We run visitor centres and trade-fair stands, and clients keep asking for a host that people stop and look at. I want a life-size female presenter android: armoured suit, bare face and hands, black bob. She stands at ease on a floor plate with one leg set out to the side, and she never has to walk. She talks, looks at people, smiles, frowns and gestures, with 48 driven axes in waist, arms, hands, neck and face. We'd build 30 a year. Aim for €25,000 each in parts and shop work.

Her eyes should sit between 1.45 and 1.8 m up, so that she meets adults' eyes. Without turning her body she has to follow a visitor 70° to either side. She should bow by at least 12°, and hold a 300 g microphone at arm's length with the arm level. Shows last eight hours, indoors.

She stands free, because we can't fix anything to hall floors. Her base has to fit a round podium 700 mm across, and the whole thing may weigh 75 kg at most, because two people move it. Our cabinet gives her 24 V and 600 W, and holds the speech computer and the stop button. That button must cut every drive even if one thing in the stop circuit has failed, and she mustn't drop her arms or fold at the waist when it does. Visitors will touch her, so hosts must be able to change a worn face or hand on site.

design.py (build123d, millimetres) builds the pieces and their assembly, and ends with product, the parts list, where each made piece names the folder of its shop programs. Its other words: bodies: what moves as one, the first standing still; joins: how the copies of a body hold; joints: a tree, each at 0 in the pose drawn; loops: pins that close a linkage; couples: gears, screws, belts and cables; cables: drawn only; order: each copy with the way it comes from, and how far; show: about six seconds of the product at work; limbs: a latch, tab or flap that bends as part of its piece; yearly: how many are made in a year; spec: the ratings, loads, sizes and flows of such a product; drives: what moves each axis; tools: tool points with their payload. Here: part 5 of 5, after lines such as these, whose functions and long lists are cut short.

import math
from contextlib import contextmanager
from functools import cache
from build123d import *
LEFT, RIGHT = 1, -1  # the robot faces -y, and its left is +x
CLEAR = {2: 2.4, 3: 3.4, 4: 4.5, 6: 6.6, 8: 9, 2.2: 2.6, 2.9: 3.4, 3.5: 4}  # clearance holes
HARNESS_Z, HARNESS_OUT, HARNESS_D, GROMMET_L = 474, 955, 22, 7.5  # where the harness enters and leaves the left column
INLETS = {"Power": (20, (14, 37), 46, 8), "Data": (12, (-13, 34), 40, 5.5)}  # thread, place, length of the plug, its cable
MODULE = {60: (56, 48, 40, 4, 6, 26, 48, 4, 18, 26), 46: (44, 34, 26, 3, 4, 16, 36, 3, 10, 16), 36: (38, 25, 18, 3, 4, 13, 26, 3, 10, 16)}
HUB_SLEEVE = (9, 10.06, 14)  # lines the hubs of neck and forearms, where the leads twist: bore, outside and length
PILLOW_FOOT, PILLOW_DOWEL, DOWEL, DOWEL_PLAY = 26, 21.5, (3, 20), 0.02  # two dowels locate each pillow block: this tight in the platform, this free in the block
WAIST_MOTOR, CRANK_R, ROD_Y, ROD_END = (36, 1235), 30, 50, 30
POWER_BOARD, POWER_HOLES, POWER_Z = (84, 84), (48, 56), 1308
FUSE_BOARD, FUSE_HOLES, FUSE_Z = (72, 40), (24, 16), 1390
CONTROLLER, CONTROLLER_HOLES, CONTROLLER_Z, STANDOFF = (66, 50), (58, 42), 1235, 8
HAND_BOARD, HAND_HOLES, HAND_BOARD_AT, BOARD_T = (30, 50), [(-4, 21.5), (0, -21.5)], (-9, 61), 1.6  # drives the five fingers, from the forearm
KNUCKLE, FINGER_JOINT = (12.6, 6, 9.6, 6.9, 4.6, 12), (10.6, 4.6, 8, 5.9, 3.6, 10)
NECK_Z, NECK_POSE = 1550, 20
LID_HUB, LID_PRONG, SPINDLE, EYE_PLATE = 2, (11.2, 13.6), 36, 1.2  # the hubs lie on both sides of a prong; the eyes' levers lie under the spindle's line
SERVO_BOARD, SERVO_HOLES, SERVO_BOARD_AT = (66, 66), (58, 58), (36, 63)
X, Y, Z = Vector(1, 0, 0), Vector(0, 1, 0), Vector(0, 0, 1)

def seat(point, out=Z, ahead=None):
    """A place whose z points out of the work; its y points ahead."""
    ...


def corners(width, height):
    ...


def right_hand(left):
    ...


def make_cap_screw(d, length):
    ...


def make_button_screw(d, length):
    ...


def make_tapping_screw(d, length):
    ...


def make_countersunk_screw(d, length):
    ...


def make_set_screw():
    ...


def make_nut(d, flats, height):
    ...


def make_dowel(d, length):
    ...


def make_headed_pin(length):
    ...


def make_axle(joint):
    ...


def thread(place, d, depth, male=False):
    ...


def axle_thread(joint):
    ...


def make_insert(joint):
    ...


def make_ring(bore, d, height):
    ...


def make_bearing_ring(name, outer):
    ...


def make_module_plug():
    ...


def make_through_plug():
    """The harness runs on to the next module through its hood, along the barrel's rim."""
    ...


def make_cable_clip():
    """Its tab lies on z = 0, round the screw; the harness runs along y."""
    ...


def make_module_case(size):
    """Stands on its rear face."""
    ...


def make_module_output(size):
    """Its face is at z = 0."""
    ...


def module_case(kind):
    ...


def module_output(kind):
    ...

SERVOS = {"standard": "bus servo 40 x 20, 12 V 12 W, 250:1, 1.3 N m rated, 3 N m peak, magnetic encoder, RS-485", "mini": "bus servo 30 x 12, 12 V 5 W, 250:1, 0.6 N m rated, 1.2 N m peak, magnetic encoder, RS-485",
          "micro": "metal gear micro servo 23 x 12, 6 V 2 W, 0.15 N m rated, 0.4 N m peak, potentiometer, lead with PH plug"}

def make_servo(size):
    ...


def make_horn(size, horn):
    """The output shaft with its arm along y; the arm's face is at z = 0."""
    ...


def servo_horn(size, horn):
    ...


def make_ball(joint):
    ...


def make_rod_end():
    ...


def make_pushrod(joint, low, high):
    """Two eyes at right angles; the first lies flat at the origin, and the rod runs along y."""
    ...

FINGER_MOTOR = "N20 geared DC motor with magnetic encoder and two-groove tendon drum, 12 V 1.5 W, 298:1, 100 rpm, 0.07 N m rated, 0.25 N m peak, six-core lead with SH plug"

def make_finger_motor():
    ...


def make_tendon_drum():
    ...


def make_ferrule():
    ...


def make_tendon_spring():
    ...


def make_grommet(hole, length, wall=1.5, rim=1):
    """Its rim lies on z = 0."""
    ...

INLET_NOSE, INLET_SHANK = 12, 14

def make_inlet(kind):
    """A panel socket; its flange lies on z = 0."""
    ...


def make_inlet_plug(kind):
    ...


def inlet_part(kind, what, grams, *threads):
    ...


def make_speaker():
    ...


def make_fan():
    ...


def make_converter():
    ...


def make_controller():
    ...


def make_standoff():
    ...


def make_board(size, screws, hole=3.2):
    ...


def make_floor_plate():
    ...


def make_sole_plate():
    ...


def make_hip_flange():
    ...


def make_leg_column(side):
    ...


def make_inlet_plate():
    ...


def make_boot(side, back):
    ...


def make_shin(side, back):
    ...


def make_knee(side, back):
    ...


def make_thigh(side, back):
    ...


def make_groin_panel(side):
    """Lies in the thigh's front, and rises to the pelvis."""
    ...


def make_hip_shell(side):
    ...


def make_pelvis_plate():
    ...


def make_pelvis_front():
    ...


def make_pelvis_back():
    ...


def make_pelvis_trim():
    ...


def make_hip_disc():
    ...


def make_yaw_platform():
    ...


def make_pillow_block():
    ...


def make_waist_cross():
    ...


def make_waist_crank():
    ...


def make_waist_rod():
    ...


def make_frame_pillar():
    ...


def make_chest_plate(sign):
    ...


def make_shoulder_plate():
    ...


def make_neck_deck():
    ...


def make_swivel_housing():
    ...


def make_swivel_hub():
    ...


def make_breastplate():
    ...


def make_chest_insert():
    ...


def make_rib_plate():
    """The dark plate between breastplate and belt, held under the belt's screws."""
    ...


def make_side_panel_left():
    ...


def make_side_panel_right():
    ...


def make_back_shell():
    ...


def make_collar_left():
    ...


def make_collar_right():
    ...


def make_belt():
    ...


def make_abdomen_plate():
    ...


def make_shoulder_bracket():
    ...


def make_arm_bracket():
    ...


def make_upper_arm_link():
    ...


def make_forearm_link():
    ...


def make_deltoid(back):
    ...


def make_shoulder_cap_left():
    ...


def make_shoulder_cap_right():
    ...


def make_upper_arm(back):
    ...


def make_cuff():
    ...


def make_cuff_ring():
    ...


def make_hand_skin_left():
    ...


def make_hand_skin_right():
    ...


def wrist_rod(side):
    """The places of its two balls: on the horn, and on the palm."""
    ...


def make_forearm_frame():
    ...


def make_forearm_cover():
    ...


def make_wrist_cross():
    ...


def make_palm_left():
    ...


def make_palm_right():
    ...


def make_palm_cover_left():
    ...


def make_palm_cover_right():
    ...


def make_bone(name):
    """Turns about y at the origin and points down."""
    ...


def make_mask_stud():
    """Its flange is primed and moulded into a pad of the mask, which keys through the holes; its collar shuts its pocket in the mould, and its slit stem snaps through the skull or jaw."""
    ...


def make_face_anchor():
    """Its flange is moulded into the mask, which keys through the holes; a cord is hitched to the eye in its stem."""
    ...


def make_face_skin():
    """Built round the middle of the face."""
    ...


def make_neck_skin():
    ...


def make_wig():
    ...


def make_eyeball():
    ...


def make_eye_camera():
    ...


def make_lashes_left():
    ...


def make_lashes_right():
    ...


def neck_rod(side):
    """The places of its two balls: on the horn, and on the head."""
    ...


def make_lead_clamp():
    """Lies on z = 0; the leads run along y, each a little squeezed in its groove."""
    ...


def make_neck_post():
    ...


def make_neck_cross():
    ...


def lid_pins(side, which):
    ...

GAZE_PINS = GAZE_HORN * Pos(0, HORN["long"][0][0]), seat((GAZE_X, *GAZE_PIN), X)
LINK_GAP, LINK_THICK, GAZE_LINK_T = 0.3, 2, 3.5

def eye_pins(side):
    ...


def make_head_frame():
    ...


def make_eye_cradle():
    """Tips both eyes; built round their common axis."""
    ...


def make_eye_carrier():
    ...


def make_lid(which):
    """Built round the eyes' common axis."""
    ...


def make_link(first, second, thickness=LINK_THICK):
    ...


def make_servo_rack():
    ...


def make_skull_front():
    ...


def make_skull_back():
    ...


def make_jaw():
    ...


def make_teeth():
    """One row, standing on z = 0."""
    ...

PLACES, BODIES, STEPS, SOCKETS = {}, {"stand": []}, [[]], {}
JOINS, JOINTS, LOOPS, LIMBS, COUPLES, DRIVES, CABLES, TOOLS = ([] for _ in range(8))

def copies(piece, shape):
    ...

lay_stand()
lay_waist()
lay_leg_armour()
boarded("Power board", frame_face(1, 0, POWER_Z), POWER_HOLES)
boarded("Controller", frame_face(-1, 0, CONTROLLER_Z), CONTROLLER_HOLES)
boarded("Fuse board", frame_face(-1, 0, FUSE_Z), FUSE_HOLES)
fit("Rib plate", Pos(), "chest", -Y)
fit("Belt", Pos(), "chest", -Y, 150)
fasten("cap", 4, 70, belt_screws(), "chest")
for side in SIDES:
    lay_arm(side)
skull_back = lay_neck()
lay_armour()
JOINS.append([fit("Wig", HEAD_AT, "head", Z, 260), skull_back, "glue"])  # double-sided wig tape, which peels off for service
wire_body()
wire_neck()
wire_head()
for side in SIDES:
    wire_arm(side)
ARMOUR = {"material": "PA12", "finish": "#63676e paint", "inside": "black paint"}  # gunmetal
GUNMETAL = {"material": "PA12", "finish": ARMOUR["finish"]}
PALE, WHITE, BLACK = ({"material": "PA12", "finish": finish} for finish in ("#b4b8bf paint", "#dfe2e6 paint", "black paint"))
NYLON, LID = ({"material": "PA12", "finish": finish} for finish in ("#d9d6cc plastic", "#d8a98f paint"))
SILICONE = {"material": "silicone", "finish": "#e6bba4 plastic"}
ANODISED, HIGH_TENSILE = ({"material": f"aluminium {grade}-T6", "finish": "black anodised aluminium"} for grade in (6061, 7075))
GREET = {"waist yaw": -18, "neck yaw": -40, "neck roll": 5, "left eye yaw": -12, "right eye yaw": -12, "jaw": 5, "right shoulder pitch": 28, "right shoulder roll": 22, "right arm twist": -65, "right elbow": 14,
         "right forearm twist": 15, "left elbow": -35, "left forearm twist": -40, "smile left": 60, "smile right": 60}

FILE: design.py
PRESENT = {"waist yaw": 20, "waist roll": -4, "neck yaw": 12, "left eye yaw": 12, "right eye yaw": 12, "left shoulder pitch": 45, "left shoulder roll": 30, "left arm twist": -35, "left elbow": -45,
           "left forearm twist": 15, "right elbow": -40, "right forearm twist": -45}
BOW = {"waist pitch": 10, "neck pitch": 6, "neck yaw": -NECK_POSE, "eye pitch": -8, "left shoulder pitch": 12, "right shoulder pitch": 12}
REST = dict.fromkeys([*GREET, *PRESENT, *BOW], 0)
SHOW = [{"move": GREET, "seconds": 1.3}, *({"move": {"jaw": jaw}, "seconds": 0.15} for jaw in (0, 5, 0)), {"move": {**REST, **PRESENT}, "seconds": 1.7}, *({"move": {"left upper lid": lid, "right upper lid": lid}, "seconds": 0.2} for lid in (42, 0)),
        {"move": {**REST, **BOW}, "seconds": 1.4}, {"move": REST, "seconds": 1}]

if __name__ == "__main__":
    assembly = Compound(children=[
        *copies("Finger pin", make_dowel(2, FINGER_JOINT[5])),  # Finger pin
        *copies("Knuckle pin", make_dowel(2, KNUCKLE[5])),  # Knuckle pin
        *copies("Set screw", make_set_screw()),  # Set screw
        *copies("Nut", make_nut(2, 4, 1.6)),  # Nut
        *copies("Lock nut", make_nut(6, 10, 3)),  # Lock nut
        *copies("Link pin", make_headed_pin(5)),  # Link pin
        *copies("Long pin", make_headed_pin(8)),  # Long pin
        *copies("Waist axle", make_axle("Waist")),  # Waist axle
        *copies("Neck axle", make_axle("Neck")),  # Neck axle
        *copies("Wrist axle", make_axle("Wrist")),  # Wrist axle
        *copies("Neck insert", make_insert("Neck")),  # Neck insert
        *copies("Wrist insert", make_insert("Wrist")),  # Wrist insert
        *copies("Inner ring 608", make_bearing_ring("608", False)),  # Inner ring 608
        *copies("Outer ring 608", make_bearing_ring("608", True)),  # Outer ring 608
        *copies("Inner ring 684", make_bearing_ring("684", False)),  # Inner ring 684
        *copies("Outer ring 684", make_bearing_ring("684", True)),  # Outer ring 684
        *copies("Inner ring 6805", make_bearing_ring("6805", False)),  # Inner ring 6805
        *copies("Outer ring 6805", make_bearing_ring("6805", True)),  # Outer ring 6805
        *copies("Yaw module", make_module_case(60)),  # Yaw module
        *copies("Yaw output", make_module_output(60)),  # Yaw output
        *copies("Waist module", make_module_case(60)),  # Waist module
        *copies("Waist output", make_module_output(60)),  # Waist output
        *copies("Shoulder module", make_module_case(60)),  # Shoulder module
        *copies("Shoulder output", make_module_output(60)),  # Shoulder output
        *copies("Arm module", make_module_case(46)),  # Arm module
        *copies("Arm output", make_module_output(46)),  # Arm output
        *copies("Swivel module", make_module_case(36)),  # Swivel module
        *copies("Swivel output", make_module_output(36)),  # Swivel output
        *copies("Module plug", make_module_plug()),  # Module plug
        *copies("Through plug", make_through_plug()),  # Through plug
        *copies("Cable clip", make_cable_clip()),  # Cable clip
        *copies("Lead clamp", make_lead_clamp()),  # Lead clamp
        *copies("Neck servo", make_servo("standard")),  # Neck servo
        *copies("Neck horn", make_horn("standard", "standard")),  # Neck horn
        *copies("Mini servo", make_servo("mini")),  # Mini servo
        *copies("Mini horn", make_horn("mini", "mini")),  # Mini horn
        *copies("Micro servo", make_servo("micro")),  # Micro servo
        *copies("Long horn", make_horn("micro", "long")),  # Long horn
        *copies("Short horn", make_horn("micro", "short")),  # Short horn
        *copies("Waist ball", make_ball("Waist")),  # Waist ball
        *copies("Rod end", make_rod_end()),  # Rod end
        *copies("Neck ball", make_ball("Neck")),  # Neck ball
        *copies("Neck pushrod", make_pushrod("Neck", *neck_rod(LEFT))),  # Neck pushrod
        *copies("Wrist ball", make_ball("Wrist")),  # Wrist ball
        *copies("Wrist pushrod", make_pushrod("Wrist", *wrist_rod(LEFT))),  # Wrist pushrod
        *copies("Finger motor", make_finger_motor()),  # Finger motor
        *copies("Tendon drum", make_tendon_drum()),  # Tendon drum
        *copies("Tendon ferrule", make_ferrule()),  # Tendon ferrule
        *copies("Tendon spring", make_tendon_spring()),  # Tendon spring
        *copies("Wide bush", make_grommet(MODULE[60][5], 5)),  # Wide bush
        *copies("Twist bush", make_grommet(MODULE[46][5], 3.5)),  # Twist bush
        *copies("Hub sleeve", make_ring(*HUB_SLEEVE)),  # Hub sleeve
        *copies("Column grommet", make_grommet(HARNESS_D, GROMMET_L)),  # Column grommet
        *copies("Power inlet", make_inlet("Power")),  # Power inlet
        *copies("Power inlet nut", make_nut(INLETS["Power"][0], INLETS["Power"][0] + 4, 3)),  # Power inlet nut
        *copies("Power plug", make_inlet_plug("Power")),  # Power plug
        *copies("Data inlet", make_inlet("Data")),  # Data inlet
        *copies("Data inlet nut", make_nut(INLETS["Data"][0], INLETS["Data"][0] + 4, 3)),  # Data inlet nut
        *copies("Data plug", make_inlet_plug("Data")),  # Data plug
        *copies("Speaker", make_speaker()),  # Speaker
        *copies("Fan", make_fan()),  # Fan
        *copies("Converter 12 V", make_converter()),  # Converter 12 V
        *copies("Converter 6 V", make_converter()),  # Converter 6 V
        *copies("Controller", make_controller()),  # Controller
        *copies("Standoff", make_standoff()),  # Standoff
        *copies("Power board", make_board(POWER_BOARD, corners(*POWER_HOLES))),  # Power board
        *copies("Fuse board", make_board(FUSE_BOARD, corners(*FUSE_HOLES))),  # Fuse board
        *copies("Hand board", make_board(HAND_BOARD, HAND_HOLES, CLEAR[2])),  # Hand board
        *copies("Servo board", make_board(SERVO_BOARD, corners(*SERVO_HOLES))),  # Servo board
        *copies("Floor plate", make_floor_plate()),  # Floor plate
        *copies("Sole plate", make_sole_plate()),  # Sole plate
        *copies("Hip flange", make_hip_flange()),  # Hip flange
        *copies("Inlet plate", make_inlet_plate()),  # Inlet plate
        *copies("Leg column left", make_leg_column(LEFT)),  # Leg column left
        *copies("Leg column right", make_leg_column(RIGHT)),  # Leg column right
        *copies("Boot left", make_boot(LEFT, False)),  # Boot left
        *copies("Boot right", make_boot(RIGHT, False)),  # Boot right
        *copies("Heel left", make_boot(LEFT, True)),  # Heel left
        *copies("Heel right", make_boot(RIGHT, True)),  # Heel right
        *copies("Shin front left", make_shin(LEFT, False)),  # Shin front left
        *copies("Shin front right", make_shin(RIGHT, False)),  # Shin front right
        *copies("Calf left", make_shin(LEFT, True)),  # Calf left
        *copies("Calf right", make_shin(RIGHT, True)),  # Calf right
        *copies("Knee front left", make_knee(LEFT, False)),  # Knee front left
        *copies("Knee front right", make_knee(RIGHT, False)),  # Knee front right
        *copies("Knee back left", make_knee(LEFT, True)),  # Knee back left
        *copies("Knee back right", make_knee(RIGHT, True)),  # Knee back right
        *copies("Thigh front left", make_thigh(LEFT, False)),  # Thigh front left
        *copies("Thigh front right", make_thigh(RIGHT, False)),  # Thigh front right
        *copies("Thigh back left", make_thigh(LEFT, True)),  # Thigh back left
        *copies("Thigh back right", make_thigh(RIGHT, True)),  # Thigh back right
        *copies("Groin panel left", make_groin_panel(LEFT)),  # Groin panel left
        *copies("Groin panel right", make_groin_panel(RIGHT)),  # Groin panel right
        *copies("Hip shell left", make_hip_shell(LEFT)),  # Hip shell left
        *copies("Hip shell right", make_hip_shell(RIGHT)),  # Hip shell right
        *copies("Pelvis plate", make_pelvis_plate()),  # Pelvis plate
        *copies("Pelvis front", make_pelvis_front()),  # Pelvis front
        *copies("Pelvis back", make_pelvis_back()),  # Pelvis back
        *copies("Pelvis trim", make_pelvis_trim()),  # Pelvis trim
        *copies("Hip disc", make_hip_disc()),  # Hip disc
        *copies("Yaw platform", make_yaw_platform()),  # Yaw platform
        *copies("Pillow block", make_pillow_block()),  # Pillow block
        *copies("Waist cross", make_waist_cross()),  # Waist cross
        *copies("Waist crank", make_waist_crank()),  # Waist crank
        *copies("Waist rod", make_waist_rod()),  # Waist rod
        *copies("Frame pillar", make_frame_pillar()),  # Frame pillar
        *copies("Chest plate front", make_chest_plate(-1)),  # Chest plate front
        *copies("Chest plate back", make_chest_plate(1)),  # Chest plate back
        *copies("Shoulder plate", make_shoulder_plate()),  # Shoulder plate
        *copies("Neck deck", make_neck_deck()),  # Neck deck
        *copies("Swivel housing", make_swivel_housing()),  # Swivel housing
        *copies("Swivel hub", make_swivel_hub()),  # Swivel hub
        *copies("Breastplate", make_breastplate()),  # Breastplate
        *copies("Chest insert", make_chest_insert()),  # Chest insert
        *copies("Rib plate", make_rib_plate()),  # Rib plate
        *copies("Side panel left", make_side_panel_left()),  # Side panel left
        *copies("Side panel right", make_side_panel_right()),  # Side panel right
        *copies("Back shell", make_back_shell()),  # Back shell
        *copies("Collar left", make_collar_left()),  # Collar left
        *copies("Collar right", make_collar_right()),  # Collar right
        *copies("Belt", make_belt()),  # Belt
        *copies("Abdomen plate", make_abdomen_plate()),  # Abdomen plate
        *copies("Shoulder bracket", make_shoulder_bracket()),  # Shoulder bracket
        *copies("Arm bracket", make_arm_bracket()),  # Arm bracket
        *copies("Upper arm link", make_upper_arm_link()),  # Upper arm link
        *copies("Forearm link", make_forearm_link()),  # Forearm link
        *copies("Deltoid front left", make_deltoid(False)),  # Deltoid front left
        *copies("Deltoid back left", make_deltoid(True)),  # Deltoid back left
        *copies("Deltoid front right", right_hand(make_deltoid(False))),  # Deltoid front right
        *copies("Deltoid back right", right_hand(make_deltoid(True))),  # Deltoid back right
        *copies("Shoulder cap left", make_shoulder_cap_left()),  # Shoulder cap left
        *copies("Shoulder cap right", make_shoulder_cap_right()),  # Shoulder cap right
        *copies("Upper arm front left", make_upper_arm(False)),  # Upper arm front left
        *copies("Upper arm back left", make_upper_arm(True)),  # Upper arm back left
        *copies("Upper arm front right", right_hand(make_upper_arm(False))),  # Upper arm front right
        *copies("Upper arm back right", right_hand(make_upper_arm(True))),  # Upper arm back right
        *copies("Cuff", make_cuff()),  # Cuff
        *copies("Cuff ring", make_cuff_ring()),  # Cuff ring
        *copies("Hand skin left", make_hand_skin_left()),  # Hand skin left
        *copies("Hand skin right", make_hand_skin_right()),  # Hand skin right
        *copies("Forearm frame", make_forearm_frame()),  # Forearm frame
        *copies("Forearm cover", make_forearm_cover()),  # Forearm cover
        *copies("Wrist cross", make_wrist_cross()),  # Wrist cross
        *copies("Palm left", make_palm_left()),  # Palm left
        *copies("Palm right", make_palm_right()),  # Palm right
        *copies("Palm cover left", make_palm_cover_left()),  # Palm cover left
        *copies("Palm cover right", make_palm_cover_right()),  # Palm cover right
        *copies("Long bone", make_bone("Long bone")),  # Long bone
        *copies("Middle bone", make_bone("Middle bone")),  # Middle bone
        *copies("Tip bone", make_bone("Tip bone")),  # Tip bone
        *copies("Face skin", make_face_skin()),  # Face skin
        *copies("Face anchor", make_face_anchor()),  # Face anchor
        *copies("Mask stud", make_mask_stud()),  # Mask stud
        *copies("Neck skin", make_neck_skin()),  # Neck skin
        *copies("Wig", make_wig()),  # Wig
        *copies("Eyeball", make_eyeball()),  # Eyeball
        *copies("Eye camera", make_eye_camera()),  # Eye camera
        *copies("Lashes left", make_lashes_left()),  # Lashes left
        *copies("Lashes right", make_lashes_right()),  # Lashes right
        *copies("Neck post", make_neck_post()),  # Neck post
        *copies("Neck cross", make_neck_cross()),  # Neck cross
        *copies("Head frame", make_head_frame()),  # Head frame
        *copies("Eye cradle", make_eye_cradle()),  # Eye cradle
        *copies("Eye carrier", make_eye_carrier()),  # Eye carrier
        *copies("Upper lid left", make_lid("upper")),  # Upper lid left
        *copies("Lower lid left", make_lid("lower")),  # Lower lid left
        *copies("Upper lid right", right_hand(make_lid("upper"))),  # Upper lid right
        *copies("Lower lid right", right_hand(make_lid("lower"))),  # Lower lid right
        *copies("Eye link", make_link(*eye_pins(LEFT))),  # Eye link
        *copies("Gaze link", make_link(*GAZE_PINS, GAZE_LINK_T)),  # Gaze link
        *copies("Upper lid link", make_link(*lid_pins(LEFT, "upper"))),  # Upper lid link
        *copies("Lower lid link", make_link(*lid_pins(LEFT, "lower"))),  # Lower lid link
        *copies("Servo rack", make_servo_rack()),  # Servo rack
        *copies("Skull front", make_skull_front()),  # Skull front
        *copies("Skull back", make_skull_back()),  # Skull back
        *copies("Jaw", make_jaw()),  # Jaw
        *copies("Teeth", make_teeth()),  # Teeth
        *copies("Countersunk screw M8x25", make_countersunk_screw(8, 25)),  # Countersunk screw M8x25
        *copies("Cap screw M8x20", make_cap_screw(8, 20)),  # Cap screw M8x20
        *copies("Cap screw M4x20", make_cap_screw(4, 20)),  # Cap screw M4x20
        *copies("Tapping screw 2.9x9.5", make_tapping_screw(2.9, 9.5)),  # Tapping screw 2.9x9.5
        *copies("Cap screw M4x25", make_cap_screw(4, 25)),  # Cap screw M4x25
        *copies("Cap screw M4x12", make_cap_screw(4, 12)),  # Cap screw M4x12

        *copies("Cap screw M4x16", make_cap_screw(4, 16)),  # Cap screw M4x16
        *copies("Cap screw M3x8", make_cap_screw(3, 8)),  # Cap screw M3x8
        *copies("Cap screw M4x10", make_cap_screw(4, 10)),  # Cap screw M4x10
        *copies("Cap screw M6x20", make_cap_screw(6, 20)),  # Cap screw M6x20
        *copies("Cap screw M6x25", make_cap_screw(6, 25)),  # Cap screw M6x25
        *copies("Tapping screw 2.9x16", make_tapping_screw(2.9, 16)),  # Tapping screw 2.9x16
        *copies("Button screw M3x6", make_button_screw(3, 6)),  # Button screw M3x6
        *copies("Cap screw M4x70", make_cap_screw(4, 70)),  # Cap screw M4x70
        *copies("Button screw M4x12", make_button_screw(4, 12)),  # Button screw M4x12
        *copies("Cap screw M3x10", make_cap_screw(3, 10)),  # Cap screw M3x10
        *copies("Cap screw M3x12", make_cap_screw(3, 12)),  # Cap screw M3x12
        *copies("Cap screw M3x16", make_cap_screw(3, 16)),  # Cap screw M3x16
        *copies("Button screw M3x10", make_button_screw(3, 10)),  # Button screw M3x10
        *copies("Tapping screw 2.2x6.5", make_tapping_screw(2.2, 6.5)),  # Tapping screw 2.2x6.5
        *copies("Tapping screw 2.2x9.5", make_tapping_screw(2.2, 9.5)),  # Tapping screw 2.2x9.5
        *copies("Cap screw M2x8", make_cap_screw(2, 8)),  # Cap screw M2x8
        *copies("Cap screw M2x12", make_cap_screw(2, 12)),  # Cap screw M2x12
        *copies("Tapping screw 2.2x16", make_tapping_screw(2.2, 16)),  # Tapping screw 2.2x16
        *copies("Tapping screw 2.9x22", make_tapping_screw(2.9, 22)),  # Tapping screw 2.9x22
        *copies("Button screw M3x8", make_button_screw(3, 8)),  # Button screw M3x8
        *copies("Dowel 3x20", make_dowel(*DOWEL)),  # Dowel 3x20
        *copies("Dowel 2x36", make_dowel(2, SPINDLE)),  # Dowel 2x36
        *copies("Tapping screw 2.9x13", make_tapping_screw(2.9, 13)),  # Tapping screw 2.9x13
        *copies("Cap screw M2x6", make_cap_screw(2, 6)),  # Cap screw M2x6
    ])

product = {
    "name": "Presenter android",
    "yearly": 30,
    "pieces": {
        "Finger pin": {"bought": "ISO2338 2x10"},
        "Knuckle pin": {"bought": "ISO2338 2x12"},
        "Set screw": {"bought": "ISO4026 M2x8"},
        "Nut": {"bought": "ISO4032 M2"},
        "Lock nut": {"bought": "ISO4035 M6"},
        "Link pin": {"bought": "knurled pin with head, 2 x 5", "material": "stainless steel 303", "grams": 0.2},
        "Long pin": {"bought": "knurled pin with head, 2 x 8", "material": "stainless steel 303", "grams": 0.3},
        "Waist axle": {"bought": "shoulder screw ISO 7379 8 x 10, M6", "material": "alloy steel 42CrMo4", "grams": 11, "threads": axle_thread("Waist")},
        "Neck axle": {"bought": "precision shoulder screw 4 x 6, M3", "material": "stainless steel 303", "grams": 1.4, "threads": axle_thread("Neck")},
        "Wrist axle": {"bought": "precision shoulder screw 3 x 5, M2", "material": "stainless steel 303", "grams": 0.6, "threads": axle_thread("Wrist")},
        "Neck insert": {"bought": "INSERT M3x10"},
        "Wrist insert": {"bought": "INSERT M2x8"},
        "Inner ring 608": {"bought": "BEARING 608"},
        "Outer ring 608": {"bought": "BEARING 608"},
        "Inner ring 684": {"bought": "BEARING 684"},
        "Outer ring 684": {"bought": "BEARING 684"},
        "Inner ring 6805": {"bought": "BEARING 6805"},
        "Outer ring 6805": {"bought": "BEARING 6805"},
        "Yaw module": module_case("Yaw"),
        "Yaw output": module_output("Yaw"),
        "Waist module": module_case("Waist"),
        "Waist output": module_output("Waist"),
        "Shoulder module": module_case("Shoulder"),
        "Shoulder output": module_output("Shoulder"),
        "Arm module": module_case("Arm"),
        "Arm output": module_output("Arm"),
        "Swivel module": module_case("Swivel"),
        "Swivel output": module_output("Swivel"),
        "Module plug": {"bought": "keyed, latching plug for a joint module, crimp contacts, 2 x 30 A and 2 for CAN", "material": "PA6", "finish": "black plastic", "grams": 2},
        "Through plug": {"bought": "keyed, latching loop-through plug for a joint module, crimp contacts, 2 x 30 A and 2 for CAN", "material": "PA6", "finish": "black plastic", "grams": 2},
        "Cable clip": {"bought": "P-clip for a 5 mm cable, M3 screw", "material": "PA6", "finish": "black plastic", "grams": 0.4},
        "Lead clamp": {"folder": "lead_clamp", **NYLON},
        "Neck servo": {"bought": SERVOS["standard"], "material": "aluminium 6061-T6", "finish": "black paint", "grams": 62},
        "Neck horn": servo_horn("standard", "standard"),
        "Mini servo": {"bought": SERVOS["mini"], "material": "aluminium 6061-T6", "finish": "black paint", "grams": 24},
        "Mini horn": servo_horn("mini", "mini"),
        "Micro servo": {"bought": SERVOS["micro"], "material": "PA6", "finish": "#35204f plastic", "grams": 13},
        "Long horn": servo_horn("micro", "long"),
        "Short horn": servo_horn("micro", "short"),
        "Waist ball": {"bought": "rod end M6, female, PTFE lined, with spacer collars", "material": "bearing steel 100Cr6", "grams": 6},
        "Rod end": {"bought": "rod end M6, female, PTFE lined, with spacer collars", "material": "steel C45", "finish": "zinc steel", "grams": 21, "threads": [thread(seat((0, ROD_END, 0), Y), 6, 13)]},
        "Neck ball": {"bought": "ball link pushrod M3", "material": "brass C360", "grams": 1},
        "Neck pushrod": {"bought": "ball link pushrod M3", "material": "stainless steel 304", "grams": 5},
        "Wrist ball": {"bought": "ball link pushrod M2", "material": "brass C360", "grams": 0.4},
        "Wrist pushrod": {"bought": "ball link pushrod M2", "material": "stainless steel 304", "grams": 4},
        "Finger motor": {"bought": FINGER_MOTOR, "material": "steel DC01", "grams": 13},
        "Tendon drum": {"bought": FINGER_MOTOR, "material": "brass C360", "grams": 1},
        "Tendon ferrule": {"bought": "crimp ferrule 2.3 x 2.5 for 0.5 mm cord", "material": "brass C260", "grams": 0.1},
        "Tendon spring": {"folder": "tendon_spring", "material": "spring steel", "finish": "steel"},
        "Wide bush": {"bought": "rubber grommet for a 26 mm hole", "material": "rubber", "finish": "black rubber", "grams": 1},
        "Hub sleeve": {"bought": "thin-walled nylon sleeve bush 9 x 10 x 14, to press in", "material": "PA12", "finish": "white plastic", "grams": 0.2},
        "Twist bush": {"bought": "rubber grommet for a 16 mm hole", "material": "rubber", "finish": "black rubber", "grams": 0.4},
        "Column grommet": {"bought": "rubber grommet for a 22 mm hole", "material": "rubber", "finish": "black rubber", "grams": 1},
        "Power inlet": inlet_part("Power", "panel socket", 16, (True, -INLET_SHANK, 0), (True, INLET_NOSE, 2)),
        "Power inlet nut": inlet_part("Power", "panel nut", 2, (False, 3, 0)),
        "Power plug": inlet_part("Power", "plug with coupling ring and cord grip", 30, (False, 3, INLET_NOSE)),
        "Data inlet": inlet_part("Data", "panel socket", 6, (True, -INLET_SHANK, 0), (True, INLET_NOSE, 2)),
        "Data inlet nut": inlet_part("Data", "panel nut", 1, (False, 3, 0)),
        "Data plug": inlet_part("Data", "plug with coupling ring and cord grip", 12, (False, 3, INLET_NOSE)),
        "Speaker": {"bought": "loudspeaker 40 mm, 4 ohm 3 W", "material": "steel DC01", "finish": "aluminium", "grams": 28},
        "Fan": {"bought": "fan 40 x 10, 12 V 1 W", "material": "PBT-GF30", "finish": "black plastic", "grams": 14},
        "Converter 12 V": {"bought": "DC converter 24 V to 12 V, 25 A 300 W, quarter brick, fused", "material": "aluminium 6061-T6", "grams": 70},
        "Converter 6 V": {"bought": "DC converter 24 V to 6 V, 20 A 120 W, quarter brick, fused", "material": "aluminium 6061-T6", "grams": 70},
        "Controller": {"bought": "motion controller 24 V 4 W with Ethernet, CAN, RS-485, USB hub, 24 V inputs and outputs, microphones, audio amplifier and watchdog output", "material": "FR4", "finish": "green plastic", "grams": 45},
        "Standoff": {"bought": "hexagon standoff M3 x 8, male and female", "material": "brass C360", "grams": 1.6, "threads": [thread(Pos(), 3, 6, True), thread(Pos(0, 0, STANDOFF), 3, 6)]},
        "Power board": {"folder": "power_board", "material": "FR4", "finish": "green plastic"},
        "Fuse board": {"folder": "fuse_board", "material": "FR4", "finish": "green plastic"},
        "Hand board": {"folder": "hand_board", "material": "FR4", "finish": "green plastic"},
        "Servo board": {"folder": "servo_board", "material": "FR4", "finish": "green plastic"},
        "Floor plate": {"folder": "floor_plate", "material": "mild steel S235", "finish": "#34373c paint"},
        "Sole plate": {"folder": "sole_plate", "material": "mild steel S235", "finish": "black paint"},
        "Hip flange": {"folder": "hip_flange", "material": "mild steel S235", "finish": "black paint"},
        "Inlet plate": {"folder": "inlet_plate", "material": "mild steel S235", "finish": "black paint"},
        "Leg column left": {"folder": "leg_column_left", "material": "mild steel S235", "finish": "black paint"},
        "Leg column right": {"folder": "leg_column_right", "material": "mild steel S235", "finish": "black paint"},
        "Boot left": {"folder": "boot_left", **GUNMETAL},
        "Boot right": {"folder": "boot_right", **GUNMETAL},
        "Heel left": {"folder": "heel_left", **GUNMETAL},
        "Heel right": {"folder": "heel_right", **GUNMETAL},
        "Shin front left": {"folder": "shin_front_left", **ARMOUR},
        "Shin front right": {"folder": "shin_front_right", **ARMOUR},
        "Calf left": {"folder": "calf_left", **ARMOUR},
        "Calf right": {"folder": "calf_right", **ARMOUR},
        "Knee front left": {"folder": "knee_front_left", **BLACK},
        "Knee front right": {"folder": "knee_front_right", **BLACK},
        "Knee back left": {"folder": "knee_back_left", **BLACK},
        "Knee back right": {"folder": "knee_back_right", **BLACK},
        "Thigh front left": {"folder": "thigh_front_left", **ARMOUR},
        "Thigh front right": {"folder": "thigh_front_right", **ARMOUR},
        "Thigh back left": {"folder": "thigh_back_left", **ARMOUR},
        "Thigh back right": {"folder": "thigh_back_right", **ARMOUR},
        "Groin panel left": {"folder": "groin_panel_left", **BLACK},
        "Groin panel right": {"folder": "groin_panel_right", **BLACK},
        "Hip shell left": {"folder": "hip_shell_left", **ARMOUR},
        "Hip shell right": {"folder": "hip_shell_right", **ARMOUR},
        "Pelvis plate": {"folder": "pelvis_plate", **ANODISED},
        "Pelvis front": {"folder": "pelvis_front", **BLACK},
        "Pelvis back": {"folder": "pelvis_back", **ARMOUR},
        "Pelvis trim": {"folder": "pelvis_trim", **PALE},
        "Hip disc": {"folder": "hip_disc", "material": "aluminium 6061-T6", "finish": "aluminium"},
        "Yaw platform": {"folder": "yaw_platform", **ANODISED},
        "Pillow block": {"folder": "pillow_block", **ANODISED},
        "Waist cross": {"folder": "waist_cross", **ANODISED},
        "Waist crank": {"folder": "waist_crank", **ANODISED},
        "Waist rod": {"folder": "waist_rod", "material": "stainless steel 303", "finish": "stainless steel"},
        "Frame pillar": {"folder": "frame_pillar", **ANODISED},
        "Chest plate front": {"folder": "chest_plate_front", **ANODISED},
        "Chest plate back": {"folder": "chest_plate_back", **ANODISED},
        "Shoulder plate": {"folder": "shoulder_plate", **ANODISED},
        "Neck deck": {"folder": "neck_deck", **ANODISED},
        "Swivel housing": {"folder": "swivel_housing", **ANODISED},
        "Swivel hub": {"folder": "swivel_hub", **ANODISED},
        "Breastplate": {"folder": "breastplate", **ARMOUR},
        "Chest insert": {"folder": "chest_insert", **BLACK},
        "Rib plate": {"folder": "rib_plate", **BLACK},
        "Side panel left": {"folder": "side_panel_left", **ARMOUR},
        "Side panel right": {"folder": "side_panel_right", **ARMOUR},
        "Back shell": {"folder": "back_shell", **ARMOUR},
        "Collar left": {"folder": "collar_left", **PALE},
        "Collar right": {"folder": "collar_right", **PALE},
        "Belt": {"folder": "belt", **PALE},
        "Abdomen plate": {"folder": "abdomen_plate", **BLACK},
        "Shoulder bracket": {"folder": "shoulder_bracket", **HIGH_TENSILE},
        "Arm bracket": {"folder": "arm_bracket", **ANODISED},
        "Upper arm link": {"folder": "upper_arm_link", **HIGH_TENSILE},
        "Forearm link": {"folder": "forearm_link", **ANODISED},
        "Deltoid front left": {"folder": "deltoid_front_left", **ARMOUR},
        "Deltoid back left": {"folder": "deltoid_back_left", **ARMOUR},
        "Deltoid front right": {"folder": "deltoid_front_right", **ARMOUR},
        "Deltoid back right": {"folder": "deltoid_back_right", **ARMOUR},
        "Shoulder cap left": {"folder": "shoulder_cap_left", **WHITE},
        "Shoulder cap right": {"folder": "shoulder_cap_right", **WHITE},
        "Upper arm front left": {"folder": "upper_arm_front_left", **ARMOUR},
        "Upper arm back left": {"folder": "upper_arm_back_left", **ARMOUR},
        "Upper arm front right": {"folder": "upper_arm_front_right", **ARMOUR},
        "Upper arm back right": {"folder": "upper_arm_back_right", **ARMOUR},
        "Cuff": {"folder": "cuff", **ARMOUR},
        "Cuff ring": {"folder": "cuff_ring", **BLACK},
        "Hand skin left": {"folder": "hand_skin_left", **SILICONE},
        "Hand skin right": {"folder": "hand_skin_right", **SILICONE},
        "Forearm frame": {"folder": "forearm_frame", **NYLON},
        "Forearm cover": {"folder": "forearm_cover", **NYLON},
        "Wrist cross": {"folder": "wrist_cross", "material": "brass C360", "finish": "brass"},
        "Palm left": {"folder": "palm_left", **NYLON},
        "Palm right": {"folder": "palm_right", **NYLON},
        "Palm cover left": {"folder": "palm_cover_left", **NYLON},
        "Palm cover right": {"folder": "palm_cover_right", **NYLON},
        "Long bone": {"folder": "long_bone", **NYLON},
        "Middle bone": {"folder": "middle_bone", **NYLON},
        "Tip bone": {"folder": "tip_bone", **NYLON},
        "Face skin": {"folder": "face_skin", **SILICONE},
        "Face anchor": {"folder": "face_anchor", **NYLON},
        "Mask stud": {"folder": "mask_stud", **NYLON},
        "Neck skin": {"folder": "neck_skin", **SILICONE},
        "Wig": {"bought": "wig, straight bob with fringe, fibre on a mesh cap", "material": "fabric", "finish": "#191516 fabric", "grams": 160},
        "Eyeball": {"bought": "acrylic replica eye 26 mm with camera", "material": "acrylic", "finish": "white plastic", "grams": 4},
        "Eye camera": {"bought": "acrylic replica eye 26 mm with camera", "material": "glass", "finish": "#1c120d plastic", "grams": 1},
        "Lashes left": {"bought": "eyelash strip, left", "material": "fabric", "finish": "#120e0e fabric", "grams": 0.1},
        "Lashes right": {"bought": "eyelash strip, right", "material": "fabric", "finish": "#120e0e fabric", "grams": 0.1},
        "Neck post": {"folder": "neck_post", **NYLON},
        "Neck cross": {"folder": "neck_cross", **ANODISED},
        "Head frame": {"folder": "head_frame", **NYLON},
        "Eye cradle": {"folder": "eye_cradle", **NYLON},
        "Eye carrier": {"folder": "eye_carrier", **NYLON},
        "Upper lid left": {"folder": "upper_lid_left", **LID},
        "Lower lid left": {"folder": "lower_lid_left", **LID},
        "Upper lid right": {"folder": "upper_lid_right", **LID},
        "Lower lid right": {"folder": "lower_lid_right", **LID},
        "Eye link": {"folder": "eye_link", **NYLON},
        "Gaze link": {"folder": "gaze_link", **NYLON},
        "Upper lid link": {"folder": "upper_lid_link", **NYLON},
        "Lower lid link": {"folder": "lower_lid_link", **NYLON},
        "Servo rack": {"folder": "servo_rack", **NYLON},
        "Skull front": {"folder": "skull_front", **NYLON},
        "Skull back": {"folder": "skull_back", **NYLON},
        "Jaw": {"folder": "jaw", **NYLON},
        "Teeth": {"folder": "teeth", "material": "resin", "finish": "white plastic"},
        "Countersunk screw M8x25": {"bought": "ISO10642 M8x25"},
        "Cap screw M8x20": {"bought": "ISO4762 M8x20"},
        "Cap screw M4x20": {"bought": "ISO4762 M4x20"},
        "Tapping screw 2.9x9.5": {"bought": "TAPPING 2.9x9.5"},
        "Cap screw M4x25": {"bought": "ISO4762 M4x25"},
        "Cap screw M4x12": {"bought": "ISO4762 M4x12"},
        "Cap screw M4x16": {"bought": "ISO4762 M4x16"},
        "Cap screw M3x8": {"bought": "ISO4762 M3x8"},
        "Cap screw M4x10": {"bought": "ISO4762 M4x10"},
        "Cap screw M6x20": {"bought": "ISO4762 M6x20"},
        "Cap screw M6x25": {"bought": "ISO4762 M6x25"},
        "Tapping screw 2.9x16": {"bought": "TAPPING 2.9x16"},
        "Button screw M3x6": {"bought": "ISO7380 M3x6"},
        "Cap screw M4x70": {"bought": "ISO4762 M4x70"},
        "Button screw M4x12": {"bought": "ISO7380 M4x12"},
        "Cap screw M3x10": {"bought": "ISO4762 M3x10"},
        "Cap screw M3x12": {"bought": "ISO4762 M3x12"},
        "Cap screw M3x16": {"bought": "ISO4762 M3x16"},
        "Button screw M3x10": {"bought": "ISO7380 M3x10"},
        "Tapping screw 2.2x6.5": {"bought": "TAPPING 2.2x6.5"},
        "Tapping screw 2.2x9.5": {"bought": "TAPPING 2.2x9.5"},
        "Cap screw M2x8": {"bought": "ISO4762 M2x8"},
        "Cap screw M2x12": {"bought": "ISO4762 M2x12"},
        "Tapping screw 2.2x16": {"bought": "TAPPING 2.2x16"},
        "Tapping screw 2.9x22": {"bought": "TAPPING 2.9x22"},
        "Button screw M3x8": {"bought": "ISO7380 M3x8"},
        "Dowel 3x20": {"bought": "ISO2338 3x20"},
        "Dowel 2x36": {"bought": "ISO2338 2x36"},
        "Tapping screw 2.9x13": {"bought": "TAPPING 2.9x13"},
        "Cap screw M2x6": {"bought": "ISO4762 M2x6"},
    },
    "bodies": BODIES,
    "joins": JOINS,
    "joints": JOINTS,
    "loops": LOOPS,
    "limbs": LIMBS,
    "couples": COUPLES,
    "drives": DRIVES,
    "tools": TOOLS,
    # Rails. The 24 V 25 A supply and the latching stop button with two contacts stand in a cabinet; the power lead (2 x 2.5 and 4 x 0.34 mm2) brings both to the inlet in the left calf, and on to the power board.
    #   24 V logic, 1 A fuse, never switched: the controller. The Ethernet lead runs to it from the speech and vision computer.
    #   24 V drives, through two relays in series, one in each of the stop button's channels; the precharge has a third. The controller's watchdog opens them too; they close again only on the operator's reset.
    #     Fuses, the peak behind them, and cores: yaw and each waist module 10 A (9.5; 1 mm2), each arm 15 A (15; 1.5 mm2 to every module), 12 V converter 15 A (7; 1.5 mm2), 6 V converter 7.5 A (4.2; 1 mm2).
    #     The controller sets the drivers' current limits so that each arm stays within 15 A, and their sum within the supply's 25 A.
    #   12 V 25 A converter (peak 13 A), by 2 x 2.5 mm2 to the fuse board. Its slow fuses, the peak behind them, and cores: each forearm 3 A (3.9 for a second; 0.5 mm2 to the wrist servos, 0.35 on to the hand board),
    #     neck servos 3 A (2.6; 0.5 mm2), neck swivel 2 A (1.2; 0.35 mm2), jaw 1.5 A (0.6; 0.35 mm2), fans 0.5 A (0.2). Each of the first five leads has an RS-485 pair.
    #   6 V 20 A converter (peak 15 A), by 2 x 1.5 mm2 to the servo board, which has a 1.1 A fuse for each servo.
    # Drivers and encoders are in the joint modules (CAN) and bus servos (RS-485). Without power the waist brakes close; each arm driver's relay drops and shorts its windings, so the arms sink slowly.
    #   Yaw lead and two waist leads: the waist modules. Pitch lead: shoulder pitch. Arm harness: roll, twist and elbow, looped from plug to plug; elbow loop: swivel, wrist servos and hand board.
    #   The hand board drives the five finger motors, at 0.31 A at most, and reads their encoders, each through its own six-core lead.
    #   The servo board feeds 17 micro servos, and passes on the jaw's 12 V and bus and the eye cameras' USB. The speakers hang on the controller's amplifier.
    "cables": CABLES,
    "order": STEPS[0],
    "show": SHOW,
    "spec": {"grams": 64000, "volts": 24, "watts": 600},
}
